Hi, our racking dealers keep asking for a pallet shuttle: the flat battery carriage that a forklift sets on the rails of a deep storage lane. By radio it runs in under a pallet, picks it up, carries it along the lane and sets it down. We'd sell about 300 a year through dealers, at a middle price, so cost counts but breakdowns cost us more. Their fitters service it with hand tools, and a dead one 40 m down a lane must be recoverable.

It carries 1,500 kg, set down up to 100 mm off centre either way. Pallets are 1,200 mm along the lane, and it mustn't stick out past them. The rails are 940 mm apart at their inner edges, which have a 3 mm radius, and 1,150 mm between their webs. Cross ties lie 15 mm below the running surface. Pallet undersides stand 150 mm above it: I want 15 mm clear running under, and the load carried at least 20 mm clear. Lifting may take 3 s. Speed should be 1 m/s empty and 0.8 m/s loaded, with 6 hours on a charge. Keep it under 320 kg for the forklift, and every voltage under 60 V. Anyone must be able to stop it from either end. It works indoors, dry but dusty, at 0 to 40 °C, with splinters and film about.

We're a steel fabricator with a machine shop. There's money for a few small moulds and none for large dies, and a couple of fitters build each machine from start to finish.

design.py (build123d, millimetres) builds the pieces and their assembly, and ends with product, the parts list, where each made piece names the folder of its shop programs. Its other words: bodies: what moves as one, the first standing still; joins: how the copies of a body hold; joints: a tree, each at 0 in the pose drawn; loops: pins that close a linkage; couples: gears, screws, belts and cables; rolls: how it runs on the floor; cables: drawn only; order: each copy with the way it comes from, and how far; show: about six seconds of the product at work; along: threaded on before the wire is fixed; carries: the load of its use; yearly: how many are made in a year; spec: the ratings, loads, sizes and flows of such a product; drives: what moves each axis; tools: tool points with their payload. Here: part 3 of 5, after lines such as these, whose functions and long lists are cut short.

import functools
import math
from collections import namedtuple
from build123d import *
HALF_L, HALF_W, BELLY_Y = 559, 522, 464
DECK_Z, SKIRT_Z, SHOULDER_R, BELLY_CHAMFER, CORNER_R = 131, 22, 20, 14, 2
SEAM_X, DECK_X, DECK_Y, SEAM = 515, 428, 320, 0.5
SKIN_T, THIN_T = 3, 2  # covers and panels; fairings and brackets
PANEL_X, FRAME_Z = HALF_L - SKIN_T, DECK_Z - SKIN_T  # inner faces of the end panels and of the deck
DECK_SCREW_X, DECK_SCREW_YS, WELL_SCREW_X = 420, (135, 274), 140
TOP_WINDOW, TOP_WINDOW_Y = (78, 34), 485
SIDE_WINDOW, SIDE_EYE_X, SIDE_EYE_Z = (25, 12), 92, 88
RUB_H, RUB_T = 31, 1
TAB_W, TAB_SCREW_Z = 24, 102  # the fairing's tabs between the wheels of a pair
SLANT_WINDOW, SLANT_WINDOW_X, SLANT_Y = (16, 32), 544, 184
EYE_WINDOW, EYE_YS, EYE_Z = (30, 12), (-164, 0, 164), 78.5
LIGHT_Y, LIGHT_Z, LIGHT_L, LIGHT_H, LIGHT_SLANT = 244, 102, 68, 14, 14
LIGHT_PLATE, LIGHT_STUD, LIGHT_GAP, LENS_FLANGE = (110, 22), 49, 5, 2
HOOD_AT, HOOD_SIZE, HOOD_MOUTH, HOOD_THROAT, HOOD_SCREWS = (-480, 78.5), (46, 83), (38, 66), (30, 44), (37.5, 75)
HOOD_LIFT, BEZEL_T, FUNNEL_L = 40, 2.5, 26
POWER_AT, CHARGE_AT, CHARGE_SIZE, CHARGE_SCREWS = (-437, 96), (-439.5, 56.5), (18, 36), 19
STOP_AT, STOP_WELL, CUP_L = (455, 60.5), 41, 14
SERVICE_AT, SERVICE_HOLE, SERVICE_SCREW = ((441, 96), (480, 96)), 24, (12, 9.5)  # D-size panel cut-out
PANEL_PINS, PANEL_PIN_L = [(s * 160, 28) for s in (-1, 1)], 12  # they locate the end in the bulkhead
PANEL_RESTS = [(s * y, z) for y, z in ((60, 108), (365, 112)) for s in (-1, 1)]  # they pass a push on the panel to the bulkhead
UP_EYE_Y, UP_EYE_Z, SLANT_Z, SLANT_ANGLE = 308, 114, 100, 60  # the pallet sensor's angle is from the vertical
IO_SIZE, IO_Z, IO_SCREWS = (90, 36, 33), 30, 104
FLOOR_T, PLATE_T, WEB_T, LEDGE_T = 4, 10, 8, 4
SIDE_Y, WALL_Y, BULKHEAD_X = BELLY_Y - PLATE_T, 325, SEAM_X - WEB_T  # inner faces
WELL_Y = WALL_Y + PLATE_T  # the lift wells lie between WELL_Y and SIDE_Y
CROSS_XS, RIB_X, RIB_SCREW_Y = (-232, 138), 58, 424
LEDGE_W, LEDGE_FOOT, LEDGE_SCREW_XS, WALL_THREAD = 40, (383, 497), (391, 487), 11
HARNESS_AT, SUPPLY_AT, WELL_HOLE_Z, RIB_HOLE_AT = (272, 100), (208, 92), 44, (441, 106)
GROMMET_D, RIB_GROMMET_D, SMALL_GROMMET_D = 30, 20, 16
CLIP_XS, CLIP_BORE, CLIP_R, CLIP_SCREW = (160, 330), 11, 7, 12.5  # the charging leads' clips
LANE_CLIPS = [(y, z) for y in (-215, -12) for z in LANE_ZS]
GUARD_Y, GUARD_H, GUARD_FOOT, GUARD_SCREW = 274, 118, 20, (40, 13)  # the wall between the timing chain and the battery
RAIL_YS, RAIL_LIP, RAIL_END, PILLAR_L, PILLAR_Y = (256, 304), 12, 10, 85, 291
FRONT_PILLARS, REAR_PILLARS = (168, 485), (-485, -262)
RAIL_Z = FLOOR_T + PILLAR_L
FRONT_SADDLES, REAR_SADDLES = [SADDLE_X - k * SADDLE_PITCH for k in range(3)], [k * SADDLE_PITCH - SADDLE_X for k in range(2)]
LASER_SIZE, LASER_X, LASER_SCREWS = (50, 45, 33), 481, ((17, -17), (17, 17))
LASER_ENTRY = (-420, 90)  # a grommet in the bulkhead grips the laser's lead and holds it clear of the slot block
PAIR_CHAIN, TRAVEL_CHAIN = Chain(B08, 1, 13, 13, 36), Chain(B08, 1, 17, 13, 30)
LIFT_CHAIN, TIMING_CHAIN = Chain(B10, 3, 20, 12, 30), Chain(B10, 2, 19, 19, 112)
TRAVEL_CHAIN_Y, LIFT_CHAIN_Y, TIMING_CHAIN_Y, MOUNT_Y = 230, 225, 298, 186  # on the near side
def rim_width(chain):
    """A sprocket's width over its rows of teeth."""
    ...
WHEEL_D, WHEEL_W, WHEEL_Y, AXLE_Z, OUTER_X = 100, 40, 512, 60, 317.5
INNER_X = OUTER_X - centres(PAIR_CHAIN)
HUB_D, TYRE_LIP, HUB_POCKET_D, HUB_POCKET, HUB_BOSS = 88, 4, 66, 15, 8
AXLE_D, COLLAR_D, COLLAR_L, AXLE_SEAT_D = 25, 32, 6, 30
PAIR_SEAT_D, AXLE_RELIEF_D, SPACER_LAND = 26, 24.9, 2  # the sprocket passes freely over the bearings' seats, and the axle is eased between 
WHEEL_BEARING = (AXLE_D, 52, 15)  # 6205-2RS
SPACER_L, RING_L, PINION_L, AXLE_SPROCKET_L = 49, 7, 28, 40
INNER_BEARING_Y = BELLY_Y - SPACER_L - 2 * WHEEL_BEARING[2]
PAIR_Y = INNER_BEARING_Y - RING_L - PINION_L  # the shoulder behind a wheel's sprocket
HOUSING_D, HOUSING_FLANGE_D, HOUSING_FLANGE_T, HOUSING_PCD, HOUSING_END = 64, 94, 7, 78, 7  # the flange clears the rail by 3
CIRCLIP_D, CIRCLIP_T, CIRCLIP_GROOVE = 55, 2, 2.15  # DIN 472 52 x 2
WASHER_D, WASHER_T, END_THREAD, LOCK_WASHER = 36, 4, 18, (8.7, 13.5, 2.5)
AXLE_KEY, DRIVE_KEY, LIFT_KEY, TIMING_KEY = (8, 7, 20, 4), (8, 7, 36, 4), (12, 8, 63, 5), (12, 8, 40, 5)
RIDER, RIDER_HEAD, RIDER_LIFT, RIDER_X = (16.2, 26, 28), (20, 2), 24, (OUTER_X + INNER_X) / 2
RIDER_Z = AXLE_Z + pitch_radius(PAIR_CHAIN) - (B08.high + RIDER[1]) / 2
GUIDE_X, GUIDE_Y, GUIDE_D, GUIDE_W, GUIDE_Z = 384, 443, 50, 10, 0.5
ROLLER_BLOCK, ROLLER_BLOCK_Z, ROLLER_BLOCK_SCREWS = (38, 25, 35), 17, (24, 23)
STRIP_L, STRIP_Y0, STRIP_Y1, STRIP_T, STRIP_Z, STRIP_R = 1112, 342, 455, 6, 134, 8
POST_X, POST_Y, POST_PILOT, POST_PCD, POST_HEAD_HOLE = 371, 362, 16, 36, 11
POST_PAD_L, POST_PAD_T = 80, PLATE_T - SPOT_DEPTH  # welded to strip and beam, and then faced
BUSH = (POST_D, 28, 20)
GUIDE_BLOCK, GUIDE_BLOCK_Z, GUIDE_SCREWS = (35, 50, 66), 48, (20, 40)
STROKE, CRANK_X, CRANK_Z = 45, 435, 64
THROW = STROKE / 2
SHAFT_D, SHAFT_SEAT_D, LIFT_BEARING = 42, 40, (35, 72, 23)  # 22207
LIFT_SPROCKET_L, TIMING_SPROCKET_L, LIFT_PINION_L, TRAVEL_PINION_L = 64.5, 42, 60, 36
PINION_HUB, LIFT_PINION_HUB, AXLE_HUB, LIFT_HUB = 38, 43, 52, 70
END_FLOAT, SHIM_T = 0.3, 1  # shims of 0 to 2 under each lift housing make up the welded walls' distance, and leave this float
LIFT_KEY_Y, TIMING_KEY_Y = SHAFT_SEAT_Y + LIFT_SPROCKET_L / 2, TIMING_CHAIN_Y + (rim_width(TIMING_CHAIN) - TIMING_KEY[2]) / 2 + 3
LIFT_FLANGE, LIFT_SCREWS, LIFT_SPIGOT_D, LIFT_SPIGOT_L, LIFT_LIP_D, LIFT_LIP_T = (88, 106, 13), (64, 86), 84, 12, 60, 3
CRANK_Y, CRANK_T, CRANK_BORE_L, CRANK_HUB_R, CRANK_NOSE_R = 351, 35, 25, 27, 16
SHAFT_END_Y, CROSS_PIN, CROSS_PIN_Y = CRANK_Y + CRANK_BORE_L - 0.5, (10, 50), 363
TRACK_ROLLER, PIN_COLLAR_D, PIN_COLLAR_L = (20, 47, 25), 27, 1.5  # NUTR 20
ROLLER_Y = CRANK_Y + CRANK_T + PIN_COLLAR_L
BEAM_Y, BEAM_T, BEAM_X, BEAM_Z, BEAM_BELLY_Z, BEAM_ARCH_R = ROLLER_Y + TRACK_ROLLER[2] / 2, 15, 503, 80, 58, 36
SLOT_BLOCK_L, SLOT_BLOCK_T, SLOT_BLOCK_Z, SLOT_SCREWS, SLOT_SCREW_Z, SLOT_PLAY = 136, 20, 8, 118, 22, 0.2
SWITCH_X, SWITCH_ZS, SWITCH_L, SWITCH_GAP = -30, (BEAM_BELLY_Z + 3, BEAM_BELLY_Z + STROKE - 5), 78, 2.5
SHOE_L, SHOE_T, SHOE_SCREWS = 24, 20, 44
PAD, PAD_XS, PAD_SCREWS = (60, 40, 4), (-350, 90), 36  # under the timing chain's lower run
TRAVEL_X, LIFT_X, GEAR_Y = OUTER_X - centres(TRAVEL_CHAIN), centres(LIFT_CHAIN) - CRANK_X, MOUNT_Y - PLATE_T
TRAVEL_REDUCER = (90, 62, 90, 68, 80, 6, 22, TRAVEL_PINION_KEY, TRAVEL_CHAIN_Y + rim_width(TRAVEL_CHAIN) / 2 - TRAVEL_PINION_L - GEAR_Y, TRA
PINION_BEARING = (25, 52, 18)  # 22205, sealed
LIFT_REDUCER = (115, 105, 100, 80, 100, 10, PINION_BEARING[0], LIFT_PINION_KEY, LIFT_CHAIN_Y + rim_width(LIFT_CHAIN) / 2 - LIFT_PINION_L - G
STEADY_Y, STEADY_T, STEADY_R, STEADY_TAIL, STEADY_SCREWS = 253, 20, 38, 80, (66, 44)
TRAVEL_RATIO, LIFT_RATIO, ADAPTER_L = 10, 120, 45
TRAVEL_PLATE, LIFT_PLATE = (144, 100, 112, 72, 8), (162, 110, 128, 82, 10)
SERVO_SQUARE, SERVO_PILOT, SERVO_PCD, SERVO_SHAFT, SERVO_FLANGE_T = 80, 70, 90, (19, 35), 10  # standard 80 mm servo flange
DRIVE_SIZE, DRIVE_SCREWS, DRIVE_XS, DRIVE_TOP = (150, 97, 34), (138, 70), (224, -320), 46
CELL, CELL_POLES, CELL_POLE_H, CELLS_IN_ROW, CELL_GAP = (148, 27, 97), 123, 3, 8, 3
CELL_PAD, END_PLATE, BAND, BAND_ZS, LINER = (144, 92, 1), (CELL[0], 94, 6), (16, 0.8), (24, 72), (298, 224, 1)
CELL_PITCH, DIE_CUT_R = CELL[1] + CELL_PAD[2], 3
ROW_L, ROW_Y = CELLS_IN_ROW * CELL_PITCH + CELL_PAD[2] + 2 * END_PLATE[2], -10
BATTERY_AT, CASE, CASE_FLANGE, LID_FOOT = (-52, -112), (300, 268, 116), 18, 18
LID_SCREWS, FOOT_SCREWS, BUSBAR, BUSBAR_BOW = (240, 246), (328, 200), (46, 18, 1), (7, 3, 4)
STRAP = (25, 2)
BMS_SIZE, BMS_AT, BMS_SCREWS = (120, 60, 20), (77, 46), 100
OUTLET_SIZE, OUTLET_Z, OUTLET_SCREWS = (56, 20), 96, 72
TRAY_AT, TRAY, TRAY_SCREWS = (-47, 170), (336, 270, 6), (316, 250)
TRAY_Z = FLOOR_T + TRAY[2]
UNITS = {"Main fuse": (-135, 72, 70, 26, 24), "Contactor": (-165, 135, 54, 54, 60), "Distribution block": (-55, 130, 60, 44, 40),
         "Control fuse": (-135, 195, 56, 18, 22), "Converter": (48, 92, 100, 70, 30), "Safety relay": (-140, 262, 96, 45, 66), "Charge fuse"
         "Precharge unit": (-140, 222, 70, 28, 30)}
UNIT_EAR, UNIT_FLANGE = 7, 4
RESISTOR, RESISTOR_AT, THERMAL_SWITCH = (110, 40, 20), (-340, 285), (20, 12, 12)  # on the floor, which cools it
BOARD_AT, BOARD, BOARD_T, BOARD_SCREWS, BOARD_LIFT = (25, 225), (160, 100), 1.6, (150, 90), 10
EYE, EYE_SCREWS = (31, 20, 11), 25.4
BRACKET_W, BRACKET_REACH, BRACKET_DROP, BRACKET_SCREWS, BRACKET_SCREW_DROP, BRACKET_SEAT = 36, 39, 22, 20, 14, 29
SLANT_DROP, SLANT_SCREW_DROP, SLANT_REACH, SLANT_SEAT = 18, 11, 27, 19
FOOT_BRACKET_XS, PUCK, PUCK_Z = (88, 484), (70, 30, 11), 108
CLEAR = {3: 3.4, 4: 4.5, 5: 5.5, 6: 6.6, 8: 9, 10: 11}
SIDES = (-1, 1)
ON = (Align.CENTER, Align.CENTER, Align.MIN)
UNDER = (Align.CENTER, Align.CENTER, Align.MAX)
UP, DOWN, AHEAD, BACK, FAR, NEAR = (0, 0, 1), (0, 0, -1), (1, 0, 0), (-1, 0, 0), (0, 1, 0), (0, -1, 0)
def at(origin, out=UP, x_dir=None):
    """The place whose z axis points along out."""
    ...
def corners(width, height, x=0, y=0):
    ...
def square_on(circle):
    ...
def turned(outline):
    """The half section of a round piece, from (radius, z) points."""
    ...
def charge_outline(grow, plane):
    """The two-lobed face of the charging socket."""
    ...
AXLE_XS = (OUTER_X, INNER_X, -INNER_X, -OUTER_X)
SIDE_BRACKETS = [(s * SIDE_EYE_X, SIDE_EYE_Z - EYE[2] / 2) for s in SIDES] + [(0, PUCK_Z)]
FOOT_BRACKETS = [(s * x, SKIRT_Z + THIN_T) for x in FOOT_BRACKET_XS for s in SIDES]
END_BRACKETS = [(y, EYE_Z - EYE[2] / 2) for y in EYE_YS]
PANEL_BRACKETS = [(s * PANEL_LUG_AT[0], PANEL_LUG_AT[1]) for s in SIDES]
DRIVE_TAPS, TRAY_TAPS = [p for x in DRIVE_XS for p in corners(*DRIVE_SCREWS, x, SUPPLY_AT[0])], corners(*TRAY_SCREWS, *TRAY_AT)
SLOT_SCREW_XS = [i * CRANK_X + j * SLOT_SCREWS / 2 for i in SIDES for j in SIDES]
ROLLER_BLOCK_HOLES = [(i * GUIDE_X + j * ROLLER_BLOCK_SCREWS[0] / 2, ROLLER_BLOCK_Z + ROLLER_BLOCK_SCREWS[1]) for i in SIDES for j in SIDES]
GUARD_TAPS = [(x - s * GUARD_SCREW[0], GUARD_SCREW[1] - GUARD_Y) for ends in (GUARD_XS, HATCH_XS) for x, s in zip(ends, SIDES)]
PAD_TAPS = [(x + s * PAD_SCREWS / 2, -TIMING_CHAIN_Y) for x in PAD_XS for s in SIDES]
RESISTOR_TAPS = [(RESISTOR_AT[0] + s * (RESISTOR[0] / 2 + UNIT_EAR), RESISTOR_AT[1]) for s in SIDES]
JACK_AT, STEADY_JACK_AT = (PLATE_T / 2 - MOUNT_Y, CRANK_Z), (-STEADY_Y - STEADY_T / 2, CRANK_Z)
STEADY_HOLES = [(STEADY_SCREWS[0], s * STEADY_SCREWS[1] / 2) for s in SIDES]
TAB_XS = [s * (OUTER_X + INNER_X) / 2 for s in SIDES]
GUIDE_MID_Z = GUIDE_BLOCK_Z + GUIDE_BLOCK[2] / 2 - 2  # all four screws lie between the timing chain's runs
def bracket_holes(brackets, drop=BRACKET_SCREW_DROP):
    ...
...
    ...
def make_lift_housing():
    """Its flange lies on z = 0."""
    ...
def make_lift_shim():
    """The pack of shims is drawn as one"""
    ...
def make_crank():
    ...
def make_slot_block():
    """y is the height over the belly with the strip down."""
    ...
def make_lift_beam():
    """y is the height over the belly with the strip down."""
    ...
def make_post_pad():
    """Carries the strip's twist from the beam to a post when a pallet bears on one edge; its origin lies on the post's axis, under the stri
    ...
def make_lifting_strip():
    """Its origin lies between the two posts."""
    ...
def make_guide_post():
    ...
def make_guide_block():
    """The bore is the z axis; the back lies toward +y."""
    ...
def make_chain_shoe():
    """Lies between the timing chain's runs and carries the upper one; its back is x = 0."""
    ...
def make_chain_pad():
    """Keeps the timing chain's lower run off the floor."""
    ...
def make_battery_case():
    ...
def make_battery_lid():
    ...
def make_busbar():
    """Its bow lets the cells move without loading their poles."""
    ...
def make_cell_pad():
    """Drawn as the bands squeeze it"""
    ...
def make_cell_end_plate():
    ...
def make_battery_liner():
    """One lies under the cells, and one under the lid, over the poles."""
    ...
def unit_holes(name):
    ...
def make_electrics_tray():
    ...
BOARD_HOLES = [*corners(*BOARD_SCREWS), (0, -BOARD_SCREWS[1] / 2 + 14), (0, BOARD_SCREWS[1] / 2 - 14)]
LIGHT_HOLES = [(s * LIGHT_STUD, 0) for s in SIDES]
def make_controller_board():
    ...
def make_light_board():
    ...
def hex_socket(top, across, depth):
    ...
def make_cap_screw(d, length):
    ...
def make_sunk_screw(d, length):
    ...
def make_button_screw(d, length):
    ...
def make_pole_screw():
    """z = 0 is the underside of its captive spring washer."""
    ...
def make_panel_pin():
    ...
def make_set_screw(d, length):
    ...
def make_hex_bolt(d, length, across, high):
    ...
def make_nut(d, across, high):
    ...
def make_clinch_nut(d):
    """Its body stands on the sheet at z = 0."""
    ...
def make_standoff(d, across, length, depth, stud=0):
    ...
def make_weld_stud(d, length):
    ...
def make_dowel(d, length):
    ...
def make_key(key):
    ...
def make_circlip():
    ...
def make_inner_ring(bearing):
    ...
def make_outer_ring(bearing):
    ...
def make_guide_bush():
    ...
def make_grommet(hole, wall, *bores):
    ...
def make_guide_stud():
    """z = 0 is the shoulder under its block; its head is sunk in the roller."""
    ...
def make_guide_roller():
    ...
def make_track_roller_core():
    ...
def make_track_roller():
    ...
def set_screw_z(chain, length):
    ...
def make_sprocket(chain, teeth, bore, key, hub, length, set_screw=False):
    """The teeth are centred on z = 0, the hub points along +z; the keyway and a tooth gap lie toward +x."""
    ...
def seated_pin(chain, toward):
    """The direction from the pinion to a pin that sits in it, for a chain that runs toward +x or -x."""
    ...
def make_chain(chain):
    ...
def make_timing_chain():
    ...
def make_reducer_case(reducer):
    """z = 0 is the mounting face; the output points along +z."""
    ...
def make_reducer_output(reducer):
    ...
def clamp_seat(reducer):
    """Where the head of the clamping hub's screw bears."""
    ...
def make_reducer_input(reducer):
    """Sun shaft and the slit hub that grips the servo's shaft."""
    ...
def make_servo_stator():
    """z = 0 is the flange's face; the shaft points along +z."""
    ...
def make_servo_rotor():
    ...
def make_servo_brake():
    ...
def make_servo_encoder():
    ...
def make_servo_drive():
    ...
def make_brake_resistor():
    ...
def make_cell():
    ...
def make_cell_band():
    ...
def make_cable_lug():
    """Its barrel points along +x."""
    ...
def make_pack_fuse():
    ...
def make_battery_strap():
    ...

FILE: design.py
def make_battery_manager():
    with BuildPart() as manager:
        Box(*BMS_SIZE, align=UNDER)
        with GridLocations(BMS_SCREWS, 0, 2, 1):
            Cylinder(4 / 2, 9, align=UNDER, mode=Mode.SUBTRACT)
    return manager.part


OUTLET_IN, OUTLET_OUT = 12, 28


def make_battery_connector():
    with BuildPart() as connector:
        Box(OUTLET_SCREWS + 12, OUTLET_SIZE[1] + 6, UNIT_FLANGE, align=ON)
        with GridLocations(OUTLET_SCREWS, 0, 2, 1):
            Hole(CLEAR[4] / 2)
        Box(*OUTLET_SIZE, OUTLET_IN, align=UNDER)
        Box(*OUTLET_SIZE, OUTLET_OUT, align=ON)
    return connector.part


TERMINAL_H = 5


def make_unit(name):
    """A unit on the electrics tray: a foot with two ears, a body, and terminals at both ends of its top."""
    _, _, length, width, height = UNITS[name]
    with BuildPart() as unit:
        with BuildSketch():
            RectangleRounded(length + 4 * UNIT_EAR - 2, min(width, 30), 4)
        extrude(amount=UNIT_FLANGE)
        with GridLocations(length + 2 * UNIT_EAR, 0, 2, 1):
            Hole(CLEAR[4] / 2)
        with BuildSketch():
            RectangleRounded(length, width, width / 2 - 1 if length == width else 2)
        extrude(amount=height)
        with Locations((0, 0, height)):
            with GridLocations(0.6 * length, 0, 2, 1):
                Box(12, 0.8 * width if length > width else 14, TERMINAL_H, align=ON)
    return unit.part


def make_photocell(size=EYE):
    """It lies on z = 0 and looks along +y."""
    with BuildPart() as cell:
        Box(*size, align=ON)
        fillet(cell.edges().filter_by(Axis.Z), 1)
        with BuildSketch(Plane((0, size[1] / 2, size[2] / 2), x_dir=AHEAD, z_dir=FAR)):
            SlotOverall(18, 8)
        extrude(amount=0.4)
        with GridLocations(EYE_SCREWS, 0, 2, 1):
            Hole(3.2 / 2)
    return cell.part


def make_puck():
    """The housing of the antenna and of the sounder."""
    with BuildPart() as puck:
        with BuildSketch():
            with Locations((0, TOP_WINDOW_Y - BELLY_Y - BRACKET_SEAT)):
                RectangleRounded(*PUCK[:2], 6)
        extrude(amount=PUCK[2])
        with GridLocations(EYE_SCREWS, 0, 2, 1):
            Hole(3.2 / 2)
    return puck.part


def make_laser():
    """It lies on z = 0 and looks along +x."""
    length, height, thick = LASER_SIZE
    with BuildPart() as laser:
        Box(*LASER_SIZE, align=ON)
        fillet(laser.edges().filter_by(Axis.Z), 1.5)
        with BuildSketch(Plane((length / 2, 0, -HOOD_AT[0] - BELLY_Y), x_dir=UP, z_dir=AHEAD)):
            RectangleRounded(HOOD_THROAT[0] - 4, HOOD_THROAT[1] - 4, 3)
        extrude(amount=SEAM_X + HOOD_LIFT + BEZEL_T - FUNNEL_L - 1 - LASER_X - length / 2)
        with Locations(*LASER_SCREWS):
            Hole(CLEAR[4] / 2)
    return laser.part


IO_PORTS = {"up": (6, 12), "laser": (14, 12), "light": (28, 12), "slant": (10, 0), "ahead": (22, 0), "trunk": (20, -11)}  # out from the bulkhead, up


def make_io_block():
    with BuildPart() as block:
        Box(IO_SCREWS + 10, 12, UNIT_FLANGE, align=ON)
        with GridLocations(IO_SCREWS, 0, 2, 1):
            Hole(CLEAR[4] / 2)
        Box(*IO_SIZE, align=ON)
        with Locations(*[at((s * IO_SIZE[0] / 2, up, out), (s, 0, 0)) for out, up in IO_PORTS.values() for s in SIDES]):
            Cylinder(3.5, 2, align=ON)  # keyed sockets
    return block.part


def make_lift_switch():
    with BuildPart() as switch:
        Cylinder(12 / 2, SWITCH_L, align=UNDER)
        chamfer(switch.edges().filter_by(GeomType.CIRCLE), 0.6)
    return switch.part


STOP_RISE, STOP_DEEP, STOP_TRAVEL = 20, 18, 4  # a flat palm latches it 1 short of the panel
STOP_GRIP = (28, 5, 7)  # two finger hollows with a bar between them, by which it is twisted free: across, bar, depth
PLUG = (12, 10, 8)  # keyed, on the back of each button and service socket


def plug(z):
    with Locations((0, 0, z)):
        Box(*PLUG, align=UNDER)


def make_stop_body():
    with BuildPart() as body:
        revolve(turned([(0, -STOP_DEEP), (7.5, -STOP_DEEP), (7.5, -8), (8, -8), (8, 0), (10, 0), (10, 4), (6.1, 4), (6.1, -5), (0, -5)]), Axis.Z)
        plug(-STOP_DEEP)
    return body.part


def make_stop_head():
    with BuildPart() as head:
        with Locations((0, 0, STOP_RISE)):
            Cylinder(34 / 2, STOP_RISE - 4 - STOP_TRAVEL, align=UNDER)
        fillet(head.edges().group_by(Axis.Z)[-1], 3)
        with Locations((0, 0, STOP_RISE)):
            Cylinder(6, STOP_RISE, align=UNDER)
        with BuildSketch(Plane.XY.offset(STOP_RISE)) as hollows:
            Circle(STOP_GRIP[0] / 2)
            Rectangle(STOP_GRIP[1], STOP_GRIP[0], mode=Mode.SUBTRACT)
            fillet(hollows.vertices(), 2)
        extrude(amount=-STOP_GRIP[2], mode=Mode.SUBTRACT)
    return head.part


POWER_DEEP, POWER_TRAVEL = 30, 3


def make_power_body():
    with BuildPart() as body:
        revolve(turned([(0, -POWER_DEEP), (10, -POWER_DEEP), (10, -16), (11, -16), (11, 0), (12.5, 0), (12.5, 1.4), (11.7, 2.2), (8.6, 2.2), (8.6, -0.3 - POWER_TRAVEL), (0, -0.3 - POWER_TRAVEL)]), Axis.Z)
        plug(-POWER_DEEP)
    return body.part


def make_power_button():
    with BuildPart() as button:
        with Locations((0, 0, -0.3)):
            Cylinder(8.5, 2.8, align=ON)
        fillet(button.edges().sort_by(Axis.Z)[-1], 0.25)
    return button.part


POWER_NUT_Z, POWER_NUT_T = -2, 3


def make_power_nut():
    with BuildPart() as nut:
        extrude(hex_socket(POWER_NUT_Z, 25, 0), amount=-POWER_NUT_T)
        Hole(22 / 2 + 0.04)
    return nut.part


def make_charge_socket():
    """z = 0 is its face."""
    with BuildPart() as socket:
        extrude(charge_outline(0, Plane.XY), amount=CHARGE_L, dir=DOWN)
        with Locations((0, 0, -8)):
            Box(*CHARGE_SIZE, CHARGE_L - 8, align=UNDER)
        with BuildSketch():
            with GridLocations(0, CHARGE_SIZE[1] / 2 + 1, 1, 2):
                RectangleRounded(11, 10, 3)
        extrude(amount=-14, mode=Mode.SUBTRACT)
        with Locations(*[at((0, s * CHARGE_SCREWS / 2, CHARGE_PIN_X - HALF_L), AHEAD) for s in SIDES]):
            Hole(CLEAR[3] / 2)
    return socket.part


SERVICE_DEEP = 26


def make_service_socket():
    with BuildPart() as socket:
        with BuildSketch():
            RectangleRounded(34, 26, 2)
        extrude(amount=THIN_T)
        with Locations(*[(s * SERVICE_SCREW[0], s * SERVICE_SCREW[1]) for s in SIDES]):
            Hole(CLEAR[3] / 2)
        Cylinder(SERVICE_HOLE / 2 - 0.2, SERVICE_DEEP, align=UNDER)
        plug(-SERVICE_DEEP)
        Cylinder(10.5, 3.5, align=ON)  # dust cap
        with Locations((-12.5, 2)):
            Box(3, 12, 4.5, align=ON)  # latch
    return socket.part


# ---------------------------------------------------------------- where the copies stand

HALVES = (Location(), Rot(0, 0, 180))  # the near side and the front end; the far side and the rear end


def both(places):
    return [half * place for half in HALVES for place in places]


def on(places, *spots):
    """Each spot, a point or a place, in each of the places."""
    return [place * (spot if isinstance(spot, Location) else Pos(*spot)) for place in places for spot in spots]


def lengthwise(y):
    """A plate along the lane, from y toward the near side."""
    return at((0, y, 0), NEAR, AHEAD)


def crosswise(x):
    """A plate across the lane, from x toward the front."""
    return at((x, 0, 0), AHEAD, FAR)


def raised(points, z):
    return [(x, y, z) for x, y in points]


FLIP = Rot(180, 0, 0)
SIDE_FACE, BULKHEAD_FACE, PANEL_BACK, PANEL_FACE = lengthwise(-BELLY_Y), crosswise(SEAM_X), crosswise(PANEL_X), crosswise(HALF_L)
ON_KEYWAY = lambda key, d, z: at((d / 2 - key[3], 0, z), AHEAD, UP)

# Wheels 1 and 2 sit on the drive axle, 3 and 4 follow by chain, 5 to 8 idle. In a wheel's frame z is the distance from the middle, and x points to its keys.
WHEELS = [at((x, 0, AXLE_Z), (0, s, 0), DOWN if x == INNER_X else UP) for x in AXLE_XS for s in SIDES]
WHEEL_BEARINGS = on(WHEELS, (0, 0, INNER_BEARING_Y), (0, 0, BELLY_Y - WHEEL_BEARING[2]))
# The drive axle is located in the near housing; its far bearings slide, and have no circlips.
LOCATED = (1, *range(3, 9))
CIRCLIPS = on([WHEELS[k - 1] for k in LOCATED], (0, 0, BELLY_Y + HOUSING_GROOVES[0]), (0, 0, BELLY_Y + CIRCLIP_GROOVE - CIRCLIP_T))
HOUSING_SCREWS = on(WHEELS, *raised(square_on(HOUSING_PCD), BELLY_Y + HOUSING_FLANGE_T))
AXLE_KEYS = on(WHEELS, ON_KEYWAY(AXLE_KEY, *WHEEL_KEYWAY)) + on(WHEELS[:4], ON_KEYWAY(AXLE_KEY, *PAIR_KEYWAY))
AXLE_SPROCKET = WHEELS[0] * Pos(0, 0, TRAVEL_CHAIN_Y)
RIDERS = [at((RIDER_X, s * WELL_Y, RIDER_Z), (0, s, 0)) for s in SIDES]
RIDER_SEATS = on(RIDERS, Pos(0, 0, -PLATE_T) * FLIP)
ROLLER_BLOCKS = both([Pos(s * GUIDE_X, -SIDE_Y, ROLLER_BLOCK_Z) for s in SIDES])
ROLLER_BLOCK_SCREW_PLACES = both(on([SIDE_FACE], *ROLLER_BLOCK_HOLES))
GUIDE_STUDS = on(ROLLER_BLOCKS, (0, SIDE_Y - GUIDE_Y))

# The rear lift shaft comes first. Cranks 1 and 2 are its near and far one; x points to a crank's pin.
SHAFTS = [at((-CRANK_X, 0, CRANK_Z), NEAR, UP), at((CRANK_X, 0, CRANK_Z), NEAR, DOWN)]
CRANKS = [at((i * CRANK_X, 0, CRANK_Z), (0, j, 0), DOWN) for i in SIDES for j in SIDES]
LIFT_HOUSINGS = on(CRANKS, Pos(0, 0, WELL_Y + SHIM_T) * Rot(0, 0, 90))
LIFT_HOUSING_SEATS = on(LIFT_HOUSINGS, *raised(corners(*LIFT_SCREWS), LIFT_FLANGE[2]))
TRACK_ROLLERS = on(CRANKS, (THROW, 0, ROLLER_Y))
LIFT_SPROCKET = SHAFTS[0] * Pos(0, 0, LIFT_CHAIN_Y)
TIMING_SPROCKETS = on(SHAFTS, Pos(0, 0, TIMING_CHAIN_Y) * FLIP)
SET_SCREW = lambda d, chain, length: at((d / 2 + 3 + 8, 0, set_screw_z(chain, length)), AHEAD)

SET_SCREWS = [AXLE_SPROCKET * SET_SCREW(AXLE_SEAT_D, TRAVEL_CHAIN, AXLE_SPROCKET_L), LIFT_SPROCKET * SET_SCREW(SHAFT_SEAT_D, LIFT_CHAIN, LIFT_SPROCKET_L),
              *on(TIMING_SPROCKETS, SET_SCREW(SHAFT_SEAT_D, TIMING_CHAIN, TIMING_SPROCKET_L))]
POST_PADS = both([Pos(s * POST_X, -POST_Y, STRIP_Z) for s in SIDES])
POSTS = on(POST_PADS, (0, 0, -POST_PAD_T))
GUIDE_BLOCKS = on(POST_PADS, (0, 0, GUIDE_BLOCK_Z - STRIP_Z))
GUIDE_BACKS = on(POST_PADS, at((0, POST_Y - WALL_Y, GUIDE_MID_Z - STRIP_Z), FAR, AHEAD))
GUIDE_BLOCK_SCREWS = on(GUIDE_BACKS, *corners(*GUIDE_SCREWS))
GUIDE_DOWELS = on(GUIDE_BACKS, *[(0, s * GUIDE_SCREWS[1] / 2, -17) for s in SIDES])
SLOT_BLOCKS = [Pos(i * CRANK_X, 0) * lengthwise(SLOT_BLOCK_T / 2 + j * BEAM_Y) for j in SIDES for i in SIDES]  # all four gates lie toward the front
SLOT_BLOCK_SCREWS = both([at((x, -BEAM_Y, SLOT_SCREW_Z), DOWN) for x in SLOT_SCREW_XS])
SHOES = [at((x + s * WEB_T / 2, s * SHOE_T / 2 - TIMING_CHAIN_Y, CRANK_Z), (0, -s, 0), (s, 0, 0)) for x, s in zip(CROSS_XS, SIDES)]
SHOE_SCREW_PLACES = on(SHOES, *[at((SHOE_L, s * SHOE_SCREWS / 2, SHOE_T / 2), AHEAD) for s in SIDES])
SWITCH_TIP_Y = BEAM_Y - BEAM_T / 2 - SWITCH_GAP

# Gear motors: travel, then lift
REDUCERS = (TRAVEL_REDUCER, LIFT_REDUCER)
GEAR_FACES = [at((x, -GEAR_Y, z), NEAR, AHEAD) for x, z in ((TRAVEL_X, AXLE_Z), (LIFT_X, CRANK_Z))]
OUTPUTS = [at(face.position, NEAR, seated_pin(chain, toward)) for face, chain, toward in zip(GEAR_FACES, (TRAVEL_CHAIN, LIFT_CHAIN), SIDES)]
SERVOS = [face * Pos(0, 0, -reducer[1] - ADAPTER_L) for face, reducer in zip(GEAR_FACES, REDUCERS)]
SERVO_SCREWS = on(SERVOS, *[at((x, y, -SERVO_FLANGE_T), DOWN) for x, y in square_on(SERVO_PCD)])
REDUCER_SCREWS = [on([face], *raised(square_on(reducer[4]), PLATE_T)) for face, reducer in zip(GEAR_FACES, REDUCERS)]
MOUNT_SEATS = [on([face], *[Pos(*p) * FLIP for p in mount_holes(plate, 0, toward)]) for face, plate, toward in zip(GEAR_FACES, (TRAVEL_PLATE, LIFT_PLATE), SIDES)]
JACK_SCREWS = [at((CROSS_XS[s < 0] + s * WEB_T / 2, *spot), (s, 0, 0)) for s, spot in ((-1, JACK_AT), (1, JACK_AT), (1, STEADY_JACK_AT))]
PINION_END = GEAR_FACES[1] * Pos(0, 0, sum(LIFT_REDUCER[8:]))
PINION_BEARING_AT = PINION_END * Pos(0, 0, -PINION_BEARING[2])
STEADY = GEAR_FACES[1] * Pos(0, 0, STEADY_Y - GEAR_Y)
STEADY_SEATS = on([STEADY], *[Pos(*p, -PLATE_T) * FLIP for p in STEADY_HOLES])
# End washers: the eight wheels, the four crank pins, the travel pinion
END_SEATS = on(WHEELS, (0, 0, WHEEL_Y - HUB_POCKET)) + on(TRACK_ROLLERS, (0, 0, TRACK_ROLLER[2])) + [GEAR_FACES[0] * Pos(0, 0, sum(TRAVEL_REDUCER[8:]))]
# Lock washers: 1 to 13 under the end bolts, 14 to 29 on the lift housings
LOCK_WASHERS = on(END_SEATS, (0, 0, WASHER_T)) + LIFT_HOUSING_SEATS
END_BOLTS, LIFT_HOUSING_SCREWS = [on(places, (0, 0, LOCK_WASHER[2])) for places in (LOCK_WASHERS[:len(END_SEATS)], LIFT_HOUSING_SEATS)]
PAIR_CHAINS = [at((OUTER_X, s * (PAIR_Y + rim_width(PAIR_CHAIN) / 2), AXLE_Z), FAR, BACK) for s in SIDES]
TRAVEL_CHAIN_AT = at((OUTER_X, -TRAVEL_CHAIN_Y, AXLE_Z), FAR, BACK)
LIFT_CHAIN_AT, TIMING_CHAIN_AT = [at((-CRANK_X, -y, CRANK_Z), NEAR, AHEAD) for y in (LIFT_CHAIN_Y, TIMING_CHAIN_Y)]

# Brackets: 1 to 6 at the ends, 7 to 12 in the fairings' tops, 13 to 20 at their feet, 21 to 24 under the end panels' lugs
BRACKETS = both(on([BULKHEAD_FACE], *END_BRACKETS)) + both(on([SIDE_FACE], *SIDE_BRACKETS)) + both(on([SIDE_FACE], *[Pos(*p) * Rot(0, 0, 180) for p in FOOT_BRACKETS]))
BRACKETS += both(on([BULKHEAD_FACE], *PANEL_BRACKETS))
SLANT_BRACKETS = both(on([BULKHEAD_FACE], (SLANT_Y, SLANT_Z)))
BRACKET_SCREW_PLACES = on(BRACKETS, *raised(bracket_holes([(0, 0)]), THIN_T)) + on(SLANT_BRACKETS, *raised(bracket_holes([(0, 0)], SLANT_SCREW_DROP), THIN_T))
SEATS = on(BRACKETS, at((0, 0, BRACKET_SEAT), FAR, BACK))
#: 1 to 6 look ahead, 7 to 10 aside, 11 to 14 up
EYES = SEATS[:8] + SEATS[9:11] + both(on([BULKHEAD_FACE], *[(s * UP_EYE_Y, UP_EYE_Z) for s in SIDES]))
PALLET_SENSORS, PUCKS = on(SLANT_BRACKETS, SLANT_FACE), [SEATS[8], SEATS[11]]
ON_BRACKETS = EYES[:10] + PALLET_SENSORS + PUCKS
EYE_SCREW_PLACES = on(ON_BRACKETS + EYES[10:], *[(s * EYE_SCREWS / 2, 0, EYE[2]) for s in SIDES])
UNDER_SHEET = Pos(0, 0, -THIN_T) * FLIP
SENSOR_NUTS = on(ON_BRACKETS, *[Pos(s * EYE_SCREWS / 2, 0) * UNDER_SHEET for s in SIDES])
FAIRING_SCREWS, FAIRING_NUTS = on(SEATS[12:20], (0, 0, THIN_T)), on(SEATS[12:20], UNDER_SHEET)
PANEL_SCREWS, PANEL_NUTS = on(SEATS[20:], (0, 0, LEDGE_T)), on(SEATS[20:], UNDER_SHEET)
FAIRING_TABS = both(on([SIDE_FACE], *[(x, 0) for x in TAB_XS]))
TAB_SCREWS = on(FAIRING_TABS, (0, TAB_SCREW_Z, SKIN_T))
CABLE_CLIPS = [at((x, -SIDE_Y, RIB_HOLE_AT[1]), FAR, BACK) for x in CLIP_XS] + [at((CROSS_XS[1] - WEB_T / 2, y, z), BACK, NEAR) for y, z in LANE_CLIPS]
LASERS = both(on([SIDE_FACE], (LASER_X, HOOD_AT[1])))
LASER_SCREW_PLACES = on(LASERS, *raised(LASER_SCREWS, LASER_SIZE[2]))
IO_BLOCKS = both(on([BULKHEAD_FACE], (0, IO_Z)))
HOODS = both(on([BULKHEAD_FACE], (*HOOD_AT, HOOD_LIFT)))
HOOD_STANDOFFS, HOOD_SCREW_PLACES = [on(HOODS, *raised(corners(*HOOD_SCREWS), z)) for z in (-HOOD_LIFT, BEZEL_T)]
LIGHTS = both(on([PANEL_BACK], *[(s * LIGHT_Y, LIGHT_Z) for s in SIDES]))
LIGHT_STUDS = on(LIGHTS, *[Pos(*p) * FLIP for p in LIGHT_HOLES])
PANEL_STUD_PLACES = both(on([PANEL_BACK], *[Pos(*p) * FLIP for p in PANEL_PINS + PANEL_RESTS]))
STOPS = both(on([PANEL_BACK], (*STOP_AT, THIN_T - CUP_L)))
POWER = PANEL_FACE * Pos(*POWER_AT)
SERVICES = on([PANEL_FACE], *SERVICE_AT)
CHARGE_SCREW_PLACES = [at((CHARGE_PIN_X, CHARGE_AT[0] + CHARGE_SIZE[0] / 2, CHARGE_AT[1] + s * CHARGE_SCREWS / 2), FAR) for s in SIDES]
LEDGE_SCREWS = [Pos(x, y, FRAME_Z) for s in SIDES[::-1] for u in LEDGE_SCREW_XS for x, y in ((s * u, -WALL_Y - PLATE_T / 2), (s * u, WALL_Y + PLATE_T / 2))]
WELL_SCREWS = [[half * Pos(x, y, DECK_Z) for half in HALVES for x, y in WELL_HOLES if abs(x) in xs] for xs in ((WELL_SCREW_X, RIB_X), (DECK_SCREW_X,))]
WEB_GROMMETS = [crosswise(x + WEB_T / 2) * Pos(*SUPPLY_AT) for x in CROSS_XS]
PILLARS = [Pos(x, PILLAR_Y, FLOOR_T) for x in FRONT_PILLARS + REAR_PILLARS]
SADDLES = [Pos(x, PILLAR_Y, RAIL_Z + THIN_T) for x in FRONT_SADDLES + REAR_SADDLES]
CABLE_ENTRIES = both(on([BULKHEAD_FACE], *[(s * HARNESS_AT[0], HARNESS_AT[1]) for s in SIDES])) + [crosswise(x + WEB_T / 2) * Pos(*HARNESS_AT) for x in CROSS_XS]
RIB_GROMMET = crosswise(RIB_X + WEB_T / 2) * Pos(-RIB_HOLE_AT[0], RIB_HOLE_AT[1])
WALL_GROMMETS = both([at((0, -WALL_Y, WELL_HOLE_Z), FAR)])
SIDE_GROMMETS, LASER_GROMMETS = both(on([SIDE_FACE], (0, WELL_HOLE_Z))), both(on([BULKHEAD_FACE], LASER_ENTRY))

BATTERY = Pos(*BATTERY_AT, FLOOR_T)
ROW_X, CELL_Z = (CELL[0] + CELL_GAP) / 2, THIN_T + LINER[2]
CELL_YS = [ROW_Y + (k - (CELLS_IN_ROW - 1) / 2) * CELL_PITCH for k in range(CELLS_IN_ROW)]
ROWS = on([BATTERY], *[(s * ROW_X, ROW_Y, CELL_Z) for s in SIDES])
CELLS = on([BATTERY], *[(s * ROW_X, y, CELL_Z) for s in SIDES for y in CELL_YS])
CELL_PADS = on(ROWS, *[at((0, (k - CELLS_IN_ROW / 2) * CELL_PITCH - CELL_PAD[2] / 2, CELL[2] / 2), FAR, AHEAD) for k in range(CELLS_IN_ROW + 1)])
END_PLATES = on(ROWS, *[at((0, s * (ROW_L / 2 - END_PLATE[2]), CELL[2] / 2), (0, s, 0), AHEAD) for s in SIDES])
POLE_Z = CELL_Z + CELL[2] + CELL_POLE_H
# The cells lie plus to minus in turn. A busbar joins each to the next in its row, and the pack's own fuse joins the two rows.
PACK_FUSE = BATTERY * Pos(0, CELL_YS[0], POLE_Z)
BUSBARS = on([BATTERY], *[Pos(s * (ROW_X + (-1) ** k * CELL_POLES / 2), CELL_YS[k] + CELL_PITCH / 2, POLE_Z) * Rot(0, 0, 90) for s in SIDES for k in range(CELLS_IN_ROW - 1)])
LUGS = on([BATTERY], *[Pos(s * (ROW_X - CELL_POLES / 2), CELL_YS[-1], POLE_Z) * Rot(0, 0, 45 - 45 * s) for s in SIDES])
POLE_SCREWS = on([PACK_FUSE, *BUSBARS], *[(s * CELL_PITCH / 2, 0, BUSBAR[2]) for s in SIDES]) + on(LUGS, (0, 0, BUSBAR[2]))
CASE_WALL = BATTERY * at((0, CASE[1] / 2, 0), FAR, BACK)
MANAGER = CASE_WALL * Pos(-BMS_AT[0], BMS_AT[1], -THIN_T)
OUTLET = CASE_WALL * Pos(0, OUTLET_Z)
CASE_NUTS = on(on([BATTERY], *raised(corners(*LID_SCREWS), CASE[2])) + on([OUTLET], *[(s * OUTLET_SCREWS / 2, 0) for s in SIDES]), UNDER_SHEET)
# Clinch nuts: 1 to 12 in the brackets, 13 to 18 in the battery's case, 19 to 23 in the harness rails
CLINCH_NUTS = FAIRING_NUTS + PANEL_NUTS + CASE_NUTS + on(SADDLES, UNDER_SHEET)
STRAPS = on([BATTERY], *[(s * LID_SCREWS[0] / 2, 0, CASE[2] + THIN_T) for s in SIDES])
CASE_SCREWS = on([BATTERY], *raised(corners(*LID_SCREWS), CASE[2] + THIN_T + STRAP[1])) + on([MANAGER], *[(s * BMS_SCREWS / 2, 0, THIN_T) for s in SIDES]) + on([OUTLET], *[(s * OUTLET_SCREWS / 2, 0, UNIT_FLANGE) for s in SIDES])
UNIT_AT = {name: Pos(*unit[:2], TRAY_Z) for name, unit in UNITS.items()}
CONTROLLER = Pos(*BOARD_AT, TRAY_Z + BOARD_LIFT)
# Unit screws: 1 to 16 on the tray, 17 to 26 in the floor, 27 to 30 on the bulkheads, 31 to 36 in the cable clips
UNIT_SCREWS = [*[Pos(*p, TRAY_Z + UNIT_FLANGE) for name in UNITS for p in unit_holes(name)], *[Pos(*p, FLOOR_T + UNIT_FLANGE) for p in DRIVE_TAPS + RESISTOR_TAPS],
               *on(IO_BLOCKS, *[(s * IO_SCREWS / 2, 0, UNIT_FLANGE) for s in SIDES]), *on(CABLE_CLIPS, (0, CLIP_SCREW, THIN_T))]

if __name__ == "__main__":
    def copies(piece, places):
        return [place * piece for place in places]

    corner_cap = make_corner_cap()
    cap_x = (SEAM_X + SEAM + PANEL_X) / 2
    cap_places = [Pos(cap_x, -HALF_W), Pos(cap_x, HALF_W) * HALVES[1]]
    assembly = Compound(children=[
        Location() * make_floor(),  # Floor-1
        *copies(make_side_plate(), both([lengthwise(-SIDE_Y)])),  # Side plate
        lengthwise(-WALL_Y) * make_inner_wall(),  # Inner wall-1
        lengthwise(WELL_Y) * make_far_inner_wall(),  # Far inner wall-1
        *copies(make_bulkhead(), both([crosswise(BULKHEAD_X)])),  # Bulkhead
        *copies(make_cross_member(), [crosswise(x - WEB_T / 2) for x in CROSS_XS]),  # Cross member
        *copies(make_well_rib(), both([HALVES[1] * crosswise(s * RIB_X - WEB_T / 2) for s in SIDES])),  # Well rib
        Pos(TRAVEL_X, 0) * lengthwise(-MOUNT_Y) * make_travel_mount(),  # Travel mount-1
        Pos(LIFT_X, 0) * lengthwise(-MOUNT_Y) * make_lift_mount(),  # Lift mount-1
        Pos(LIFT_X, 0) * lengthwise(PLATE_T - STEADY_Y) * make_steady_lug(),  # Steady lug-1
        *copies(make_ledge(), both([Pos(DECK_X, 0, FRAME_Z - LEDGE_T)])),  # Ledge
        *copies(make_sunk_screw(4, 12), LEDGE_SCREWS + WELL_SCREWS[0]),  # Wall screw
        Pos(0, 0, FRAME_Z) * make_deck_cover(),  # Deck cover-1
        *copies(make_well_cover(), both([Pos(0, 0, FRAME_Z)])),  # Well cover
        *copies(make_sunk_screw(4, 8), [Pos(*p, DECK_Z) for p in DECK_HOLES] + WELL_SCREWS[1]),  # Deck screw
        *copies(make_fairing(), both([Pos(0, -HALF_W)])),  # Fairing
        *copies(make_button_screw(4, 6), FAIRING_SCREWS),  # Fairing screw
        *copies(make_clinch_nut(4), CLINCH_NUTS),  # Clinch nut
        *copies(make_fairing_tab(), FAIRING_TABS),  # Fairing tab
        *copies(make_button_screw(4, 8), TAB_SCREWS),  # Tab screw
        *copies(make_rub_strip(), both([lengthwise(-HALF_W) * Pos(0, SKIRT_Z + THIN_T + RUB_H / 2)])),  # Rub strip
        *copies(make_side_window(), both(on([lengthwise(THIN_T - HALF_W)], *[(s * SIDE_EYE_X, SIDE_EYE_Z) for s in SIDES]))),  # Side window
        Pos(HALF_L, 0) * make_front_panel(),  # Front panel-1
        HALVES[1] * Pos(HALF_L, 0) * make_rear_panel(),  # Rear panel-1
        *copies(make_border(), both([Pos(PANEL_X, 0, DECK_Z)])),  # Border
        *copies(corner_cap, cap_places),  # Front corner cap
        *copies(corner_cap, on(HALVES[1:], *cap_places)),  # Rear corner cap
        *copies(make_stop_cup(), both(on([PANEL_BACK], STOP_AT))),  # Stop cup
        lengthwise(CHARGE_AT[0] - CHARGE_SIZE[0] / 2) * Pos(SEAM_X, CHARGE_AT[1]) * make_socket_lug(),  # Socket lug-1
        *copies(make_weld_stud(6, 12), PANEL_STUD_PLACES),  # Panel stud
        *copies(make_standoff(6, 10, 40, 15), on(PANEL_STUD_PLACES, (0, 0, 1))),  # Panel standoff
        *copies(make_panel_pin(), both(on([BULKHEAD_FACE], *[Pos(*p) * FLIP for p in PANEL_PINS]))),  # Panel pin
        *copies(make_panel_lug(), both([Pos(PANEL_X, *p) for p in PANEL_BRACKETS])),  # Panel lug
        *copies(make_button_screw(4, 10), PANEL_SCREWS),  # Panel screw
        *copies(make_red_window(), both(on([PANEL_BACK], *[(y, EYE_Z) for y in EYE_YS]))),  # Red window
        *copies(make_left_lens(), LIGHTS[::2]),  # Left lens
        *copies(make_right_lens(), LIGHTS[1::2]),  # Right lens
        *copies(make_weld_stud(4, 15), LIGHT_STUDS),  # Light stud
        *copies(ring(4.2, 8, LIGHT_GAP), on(LIGHT_STUDS, (0, 0, LENS_FLANGE))),  # Light spacer
        *copies(make_light_board(), on(LIGHTS, (0, 0, -LENS_FLANGE - LIGHT_GAP - BOARD_T))),  # Light board
        *copies(make_nut(4, 7, 3.2), on(LIGHT_STUDS, (0, 0, LENS_FLANGE + LIGHT_GAP + BOARD_T))),  # Light nut
        *copies(make_laser_hood(), HOODS),  # Laser hood
        *copies(make_standoff(3, 5.5, HOOD_LIFT, 8, 6), HOOD_STANDOFFS),  # Hood standoff
        *copies(make_button_screw(3, 8), HOOD_SCREW_PLACES),  # Hood screw
        *copies(make_stop_body(), STOPS),  # Stop button body
        *copies(make_stop_head(), STOPS),  # Stop button head
        *copies(make_nut(16, 19, 4), on(STOPS, (0, 0, -THIN_T - 4))),  # Stop button nut
        POWER * make_power_body(),  # Power button body-1
        POWER * make_power_button(),  # Power button-1
        POWER * Pos(0, 0, -SKIN_T - POWER_NUT_Z) * Rot(0, 0, 30) * make_power_nut(),  # Power button nut-1
        PANEL_FACE * Pos(*CHARGE_AT) * make_charge_socket(),  # Charging socket-1
        *copies(make_cap_screw(3, 22), CHARGE_SCREW_PLACES),  # Socket screw
        *copies(make_service_socket(), SERVICES),  # Service socket
        *copies(make_button_screw(3, 6), on(SERVICES, *[(s * SERVICE_SCREW[0], s * SERVICE_SCREW[1], THIN_T) for s in SIDES])),  # Service screw
        *copies(make_angle_bracket(), BRACKETS),  # Angle bracket
        *copies(make_slant_bracket(), SLANT_BRACKETS),  # Slant bracket
        *copies(make_cap_screw(4, 8), BRACKET_SCREW_PLACES),  # Bracket screw
        *copies(make_photocell(), EYES),  # Photocell
        *copies(make_photocell(), PALLET_SENSORS),  # Pallet sensor
        PUCKS[0] * make_puck(),  # Sounder-1
        PUCKS[1] * make_puck(),  # Antenna-1
        *copies(make_cap_screw(3, 16), EYE_SCREW_PLACES),  # Sensor screw
        *copies(make_clinch_nut(3), SENSOR_NUTS),  # Sensor nut
        *copies(make_laser(), LASERS),  # Ranging laser
        *copies(make_cap_screw(4, 40), LASER_SCREW_PLACES),  # Laser screw
        *copies(make_io_block(), IO_BLOCKS),  # IO block
        *copies(make_wheel_housing(), on(WHEELS, (0, 0, BELLY_Y))),  # Wheel housing
        *copies(make_sunk_screw(6, 16), HOUSING_SCREWS),  # Housing screw
        *copies(make_inner_ring(WHEEL_BEARING), WHEEL_BEARINGS),  # Wheel bearing inner
        *copies(make_outer_ring(WHEEL_BEARING), WHEEL_BEARINGS),  # Wheel bearing outer
        *copies(make_bearing_spacer(), on(WHEEL_BEARINGS[::2], (0, 0, WHEEL_BEARING[2]))),  # Bearing spacer
        *copies(make_circlip(), CIRCLIPS),  # Circlip
        WHEELS[0] * make_drive_axle(),  # Drive axle-1
        *copies(make_driven_stub(), on(WHEELS[2:4], (0, 0, PAIR_Y))),  # Driven stub
        *copies(make_idler_stub(), on(WHEELS[4:], (0, 0, INNER_BEARING_Y))),  # Idler stub
        *copies(make_key(AXLE_KEY), AXLE_KEYS),  # Axle key
        WHEELS[0] * ON_KEYWAY(*DRIVE_AXLE_KEYS[-1]) * make_key(DRIVE_KEY),  # Drive key-1
        *copies(make_sprocket(PAIR_CHAIN, PAIR_CHAIN.teeth, PAIR_SEAT_D, AXLE_KEY, PINION_HUB, PINION_L), on(WHEELS[:4], (0, 0, PAIR_Y + rim_width(PAIR_CHAIN) / 2))),  # Wheel sprocket
        *copies(make_sprocket_spacer(), on(WHEELS[:4], (0, 0, PAIR_Y + PINION_L)) + on([PINION_BEARING_AT], (0, 0, -RING_L))),  # Sprocket spacer
        *copies(make_wheel_hub(), on(WHEELS, (0, 0, WHEEL_Y))),  # Wheel hub
        *copies(make_tyre(), on(WHEELS, (0, 0, WHEEL_Y))),  # Tyre
        *copies(make_wheel_cap(), on(WHEELS, (0, 0, WHEEL_Y))),  # Wheel cap
        *copies(make_end_washer(), END_SEATS),  # End washer
        *copies(ring(*LOCK_WASHER), LOCK_WASHERS),  # Lock washer
        *copies(make_hex_bolt(8, 20, 13, 5.3), END_BOLTS),  # End bolt
        *copies(make_roller_block(), ROLLER_BLOCKS),  # Roller block
        *copies(make_sunk_screw(6, 20), ROLLER_BLOCK_SCREW_PLACES),  # Roller block screw
        *copies(make_guide_stud(), GUIDE_STUDS),  # Guide roller stud
        *copies(make_guide_roller(), on(GUIDE_STUDS, (0, 0, GUIDE_Z - ROLLER_BLOCK_Z))),  # Guide roller
        AXLE_SPROCKET * make_sprocket(TRAVEL_CHAIN, TRAVEL_CHAIN.teeth, AXLE_SEAT_D, DRIVE_KEY, AXLE_HUB, AXLE_SPROCKET_L, True),  # Axle sprocket-1
        OUTPUTS[0] * Pos(0, 0, TRAVEL_CHAIN_Y - GEAR_Y) * FLIP * make_sprocket(TRAVEL_CHAIN, TRAVEL_CHAIN.pinion, *TRAVEL_REDUCER[6:8], PINION_HUB, TRAVEL_PINION_L),  # Travel pinion-1
        OUTPUTS[1] * Pos(0, 0, LIFT_CHAIN_Y - GEAR_Y) * FLIP * make_sprocket(LIFT_CHAIN, LIFT_CHAIN.pinion, *LIFT_REDUCER[6:8], LIFT_PINION_HUB, LIFT_PINION_L),  # Lift pinion-1
        LIFT_SPROCKET * make_sprocket(LIFT_CHAIN, LIFT_CHAIN.teeth, SHAFT_SEAT_D, LIFT_KEY, LIFT_HUB, LIFT_SPROCKET_L, True),  # Lift sprocket-1
        *copies(make_sprocket(TIMING_CHAIN, TIMING_CHAIN.teeth, SHAFT_SEAT_D, TIMING_KEY, LIFT_HUB, TIMING_SPROCKET_L, True), TIMING_SPROCKETS),  # Timing sprocket
        *copies(make_set_screw(6, 8), SET_SCREWS),  # Set screw
        *copies(make_chain(PAIR_CHAIN), PAIR_CHAINS),  # Wheel chain
        *copies(make_rider_pin(), RIDERS),  # Rider pin
        *copies(make_chain_rider(), RIDERS),  # Chain rider
        *copies(ring(8.4, 16, 1.6), RIDER_SEATS),  # Rider washer
        *copies(make_hex_bolt(8, 25, 13, 5.3), on(RIDER_SEATS, (0, 0, 1.6))),  # Rider bolt
        TRAVEL_CHAIN_AT * make_chain(TRAVEL_CHAIN),  # Travel chain-1
        LIFT_CHAIN_AT * make_chain(LIFT_CHAIN),  # Lift chain-1
        TIMING_CHAIN_AT * make_timing_chain(),  # Timing chain-1
        *copies(make_chain_shoe(), SHOES),  # Chain shoe
        *copies(ring(6.4, 18, 1.6), SHOE_SCREW_PLACES),  # Shoe washer
        *copies(make_cap_screw(6, 35), on(SHOE_SCREW_PLACES, (0, 0, 1.6))),  # Shoe screw
        *copies(make_chain_pad(), [Pos(x, -TIMING_CHAIN_Y, FLOOR_T) for x in PAD_XS]),  # Chain pad
        *copies(make_sunk_screw(4, 8), [Pos(*p, FLOOR_T + PAD[2]) for p in PAD_TAPS]),  # Pad screw
        Pos(0, -GUARD_Y, FLOOR_T) * make_chain_guard(),  # Chain guard-1
        Pos(0, -GUARD_Y, FLOOR_T) * make_chain_hatch(),  # Chain hatch-1

        *copies(make_button_screw(4, 6), [Pos(*p, FLOOR_T + THIN_T) for p in GUARD_TAPS]),  # Guard screw
        GEAR_FACES[0] * make_reducer_case(TRAVEL_REDUCER),  # Travel reducer-1
        GEAR_FACES[0] * make_reducer_input(TRAVEL_REDUCER),  # Travel reducer sun-1
        OUTPUTS[0] * make_reducer_output(TRAVEL_REDUCER),  # Travel reducer output-1
        GEAR_FACES[1] * make_reducer_case(LIFT_REDUCER),  # Lift reducer-1
        GEAR_FACES[1] * make_reducer_input(LIFT_REDUCER),  # Lift reducer sun-1
        OUTPUTS[1] * make_reducer_output(LIFT_REDUCER),  # Lift reducer output-1
        *copies(make_cap_screw(5, 16), [face * clamp_seat(reducer) for face, reducer in zip(GEAR_FACES, REDUCERS)]),  # Clamp screw
        *copies(make_servo_stator(), SERVOS),  # Servo stator
        *copies(make_servo_rotor(), SERVOS),  # Servo rotor
        *copies(make_servo_brake(), SERVOS),  # Servo brake
        *copies(make_servo_encoder(), SERVOS),  # Servo encoder
        *copies(make_cap_screw(6, 20), SERVO_SCREWS),  # Servo screw
        GEAR_FACES[0] * make_travel_motor_plate(),  # Travel motor plate-1
        *copies(make_sunk_screw(6, 20), REDUCER_SCREWS[0]),  # Travel reducer screw
        *copies(ring(8.4, 16, 1.6), MOUNT_SEATS[0]),  # Travel mount washer
        *copies(make_cap_screw(8, 22), on(MOUNT_SEATS[0], (0, 0, 1.6))),  # Travel mount screw
        GEAR_FACES[1] * make_lift_motor_plate(),  # Lift motor plate-1
        *copies(make_sunk_screw(10, 25), REDUCER_SCREWS[1]),  # Lift reducer screw
        *copies(ring(10.5, 20, 2), MOUNT_SEATS[1]),  # Lift mount washer
        *copies(make_cap_screw(10, 22), on(MOUNT_SEATS[1], (0, 0, 2))),  # Lift mount screw
        PINION_BEARING_AT * make_inner_ring(PINION_BEARING),  # Pinion bearing inner-1
        PINION_BEARING_AT * make_outer_ring(PINION_BEARING),  # Pinion bearing outer-1
        PINION_END * make_pinion_washer(),  # Pinion washer-1
        PINION_END * Pos(0, 0, WEB_T) * make_sunk_screw(8, 25),  # Pinion screw-1
        STEADY * make_pinion_steady(),  # Pinion steady-1
        *copies(ring(10.5, 20, 2), STEADY_SEATS),  # Steady washer
        *copies(make_cap_screw(10, 30), on(STEADY_SEATS, (0, 0, 2))),  # Steady screw
        *copies(make_button_screw(6, 25), JACK_SCREWS),  # Jack screw
        *copies(make_lift_shaft(), SHAFTS),  # Lift shaft
        SHAFTS[0] * ON_KEYWAY(LIFT_KEY, SHAFT_SEAT_D, LIFT_KEY_Y) * make_key(LIFT_KEY),  # Lift key-1
        *copies(make_key(TIMING_KEY), on(SHAFTS, ON_KEYWAY(TIMING_KEY, SHAFT_SEAT_D, TIMING_KEY_Y))),  # Timing key
        *copies(make_inner_ring(LIFT_BEARING), on(CRANKS, (0, 0, SHAFT_SHOULDER_Y))),  # Lift bearing inner
        *copies(make_outer_ring(LIFT_BEARING), on(CRANKS, (0, 0, SHAFT_SHOULDER_Y))),  # Lift bearing outer
        *copies(make_lift_shim(), on(LIFT_HOUSINGS, (0, 0, -SHIM_T))),  # Lift shim
        *copies(make_lift_housing(), LIFT_HOUSINGS),  # Lift housing
        *copies(make_cap_screw(8, 25), LIFT_HOUSING_SCREWS),  # Lift housing screw
        *copies(make_crank(), on(CRANKS, (0, 0, CRANK_Y))),  # Crank
        *copies(make_dowel(*CROSS_PIN), on(CRANKS, at((CROSS_PIN[1] / 2, 0, CROSS_PIN_Y), BACK))),  # Cross pin
        *copies(make_track_roller_core(), TRACK_ROLLERS),  # Track roller core
        *copies(make_track_roller(), TRACK_ROLLERS),  # Track roller
        *copies(make_slot_block(), SLOT_BLOCKS),  # Slot block
        *copies(make_cap_screw(6, 70), SLOT_BLOCK_SCREWS),  # Slot block screw
        *copies(make_lift_beam(), both([lengthwise(BEAM_T / 2 - BEAM_Y)])),  # Lift beam
        *copies(make_lifting_strip(), both([Pos(0, -POST_Y, STRIP_Z)])),  # Lifting strip
        *copies(make_post_pad(), POST_PADS),  # Post pad
        *copies(make_guide_post(), POSTS),  # Guide post
        *copies(make_cap_screw(6, 18), on(POST_PADS, *square_on(POST_PCD))),  # Post screw
        *copies(make_guide_block(), GUIDE_BLOCKS),  # Guide block
        *copies(make_guide_bush(), on(GUIDE_BLOCKS, (0, 0, 0), (0, 0, GUIDE_BLOCK[2] - BUSH[2]))),  # Guide bush
        *copies(make_dowel(6, 16), GUIDE_DOWELS),  # Guide dowel
        *copies(make_cap_screw(6, 18), GUIDE_BLOCK_SCREWS),  # Guide block screw
        *copies(make_lift_switch(), [at((SWITCH_X, SWITCH_TIP_Y, z), FAR) for z in SWITCH_ZS]),  # Lift switch
        *copies(make_nut(12, 18, 6), [at((SWITCH_X, y, z), way) for y, way in ((WALL_Y, NEAR), (WELL_Y, FAR)) for z in SWITCH_ZS]),  # Switch nut
        BATTERY * make_battery_case(),  # Battery case-1
        BATTERY * make_battery_lid(),  # Battery lid-1
        *copies(make_battery_strap(), STRAPS),  # Battery strap
        *copies(make_cell(), CELLS),  # Cell
        *copies(make_cell_pad(), CELL_PADS),  # Cell pad
        *copies(make_cell_end_plate(), END_PLATES),  # Cell end plate
        *copies(make_cell_band(), on(ROWS, *[(0, 0, z) for z in BAND_ZS])),  # Cell band
        *copies(make_battery_liner(), on([BATTERY], (0, ROW_Y, THIN_T), (0, 0, CASE[2] - LINER[2]))),  # Battery liner
        PACK_FUSE * make_pack_fuse(),  # Pack fuse-1
        *copies(make_busbar(), BUSBARS),  # Busbar
        *copies(make_cable_lug(), LUGS),  # Cable lug
        *copies(make_pole_screw(), POLE_SCREWS),  # Pole screw
        MANAGER * make_battery_manager(),  # Battery manager-1
        OUTLET * make_battery_connector(),  # Battery connector-1
        *copies(make_button_screw(4, 8), CASE_SCREWS),  # Case screw
        *copies(make_button_screw(4, 6), on([BATTERY], *raised(corners(*FOOT_SCREWS), THIN_T))),  # Battery screw
        Pos(*TRAY_AT, FLOOR_T) * make_electrics_tray(),  # Electrics tray-1
        *copies(make_cap_screw(4, 10), [Pos(*p, TRAY_Z) for p in TRAY_TAPS]),  # Tray screw
        UNIT_AT["Main fuse"] * make_unit("Main fuse"),  # Main fuse-1
        UNIT_AT["Contactor"] * make_unit("Contactor"),  # Contactor-1
        UNIT_AT["Distribution block"] * make_unit("Distribution block"),  # Distribution block-1
        UNIT_AT["Control fuse"] * make_unit("Control fuse"),  # Control fuse-1
        UNIT_AT["Converter"] * make_unit("Converter"),  # Converter-1
        UNIT_AT["Safety relay"] * make_unit("Safety relay"),  # Safety relay-1
        UNIT_AT["Charge fuse"] * make_unit("Charge fuse"),  # Charge fuse-1
        UNIT_AT["Precharge unit"] * make_unit("Precharge unit"),  # Precharge unit-1
        Pos(*RESISTOR_AT, FLOOR_T) * make_brake_resistor(),  # Brake resistor-1
        *copies(make_servo_drive(), [Pos(x, SUPPLY_AT[0], FLOOR_T) for x in DRIVE_XS]),  # Servo drive
        *copies(make_cap_screw(4, 8), UNIT_SCREWS),  # Unit screw
        *copies(make_standoff(3, 5.5, BOARD_LIFT, 6, 4), on([CONTROLLER], *raised(BOARD_HOLES, -BOARD_LIFT))),  # Board standoff
        CONTROLLER * make_controller_board(),  # Controller board-1
        *copies(make_button_screw(3, 6), on([CONTROLLER], *raised(BOARD_HOLES, BOARD_T))),  # Board screw
        *copies(make_grommet(GROMMET_D, WEB_T, 24), WEB_GROMMETS),  # Web grommet
        *copies(make_grommet(GROMMET_D, PLATE_T, 24), WALL_GROMMETS),  # Wall grommet
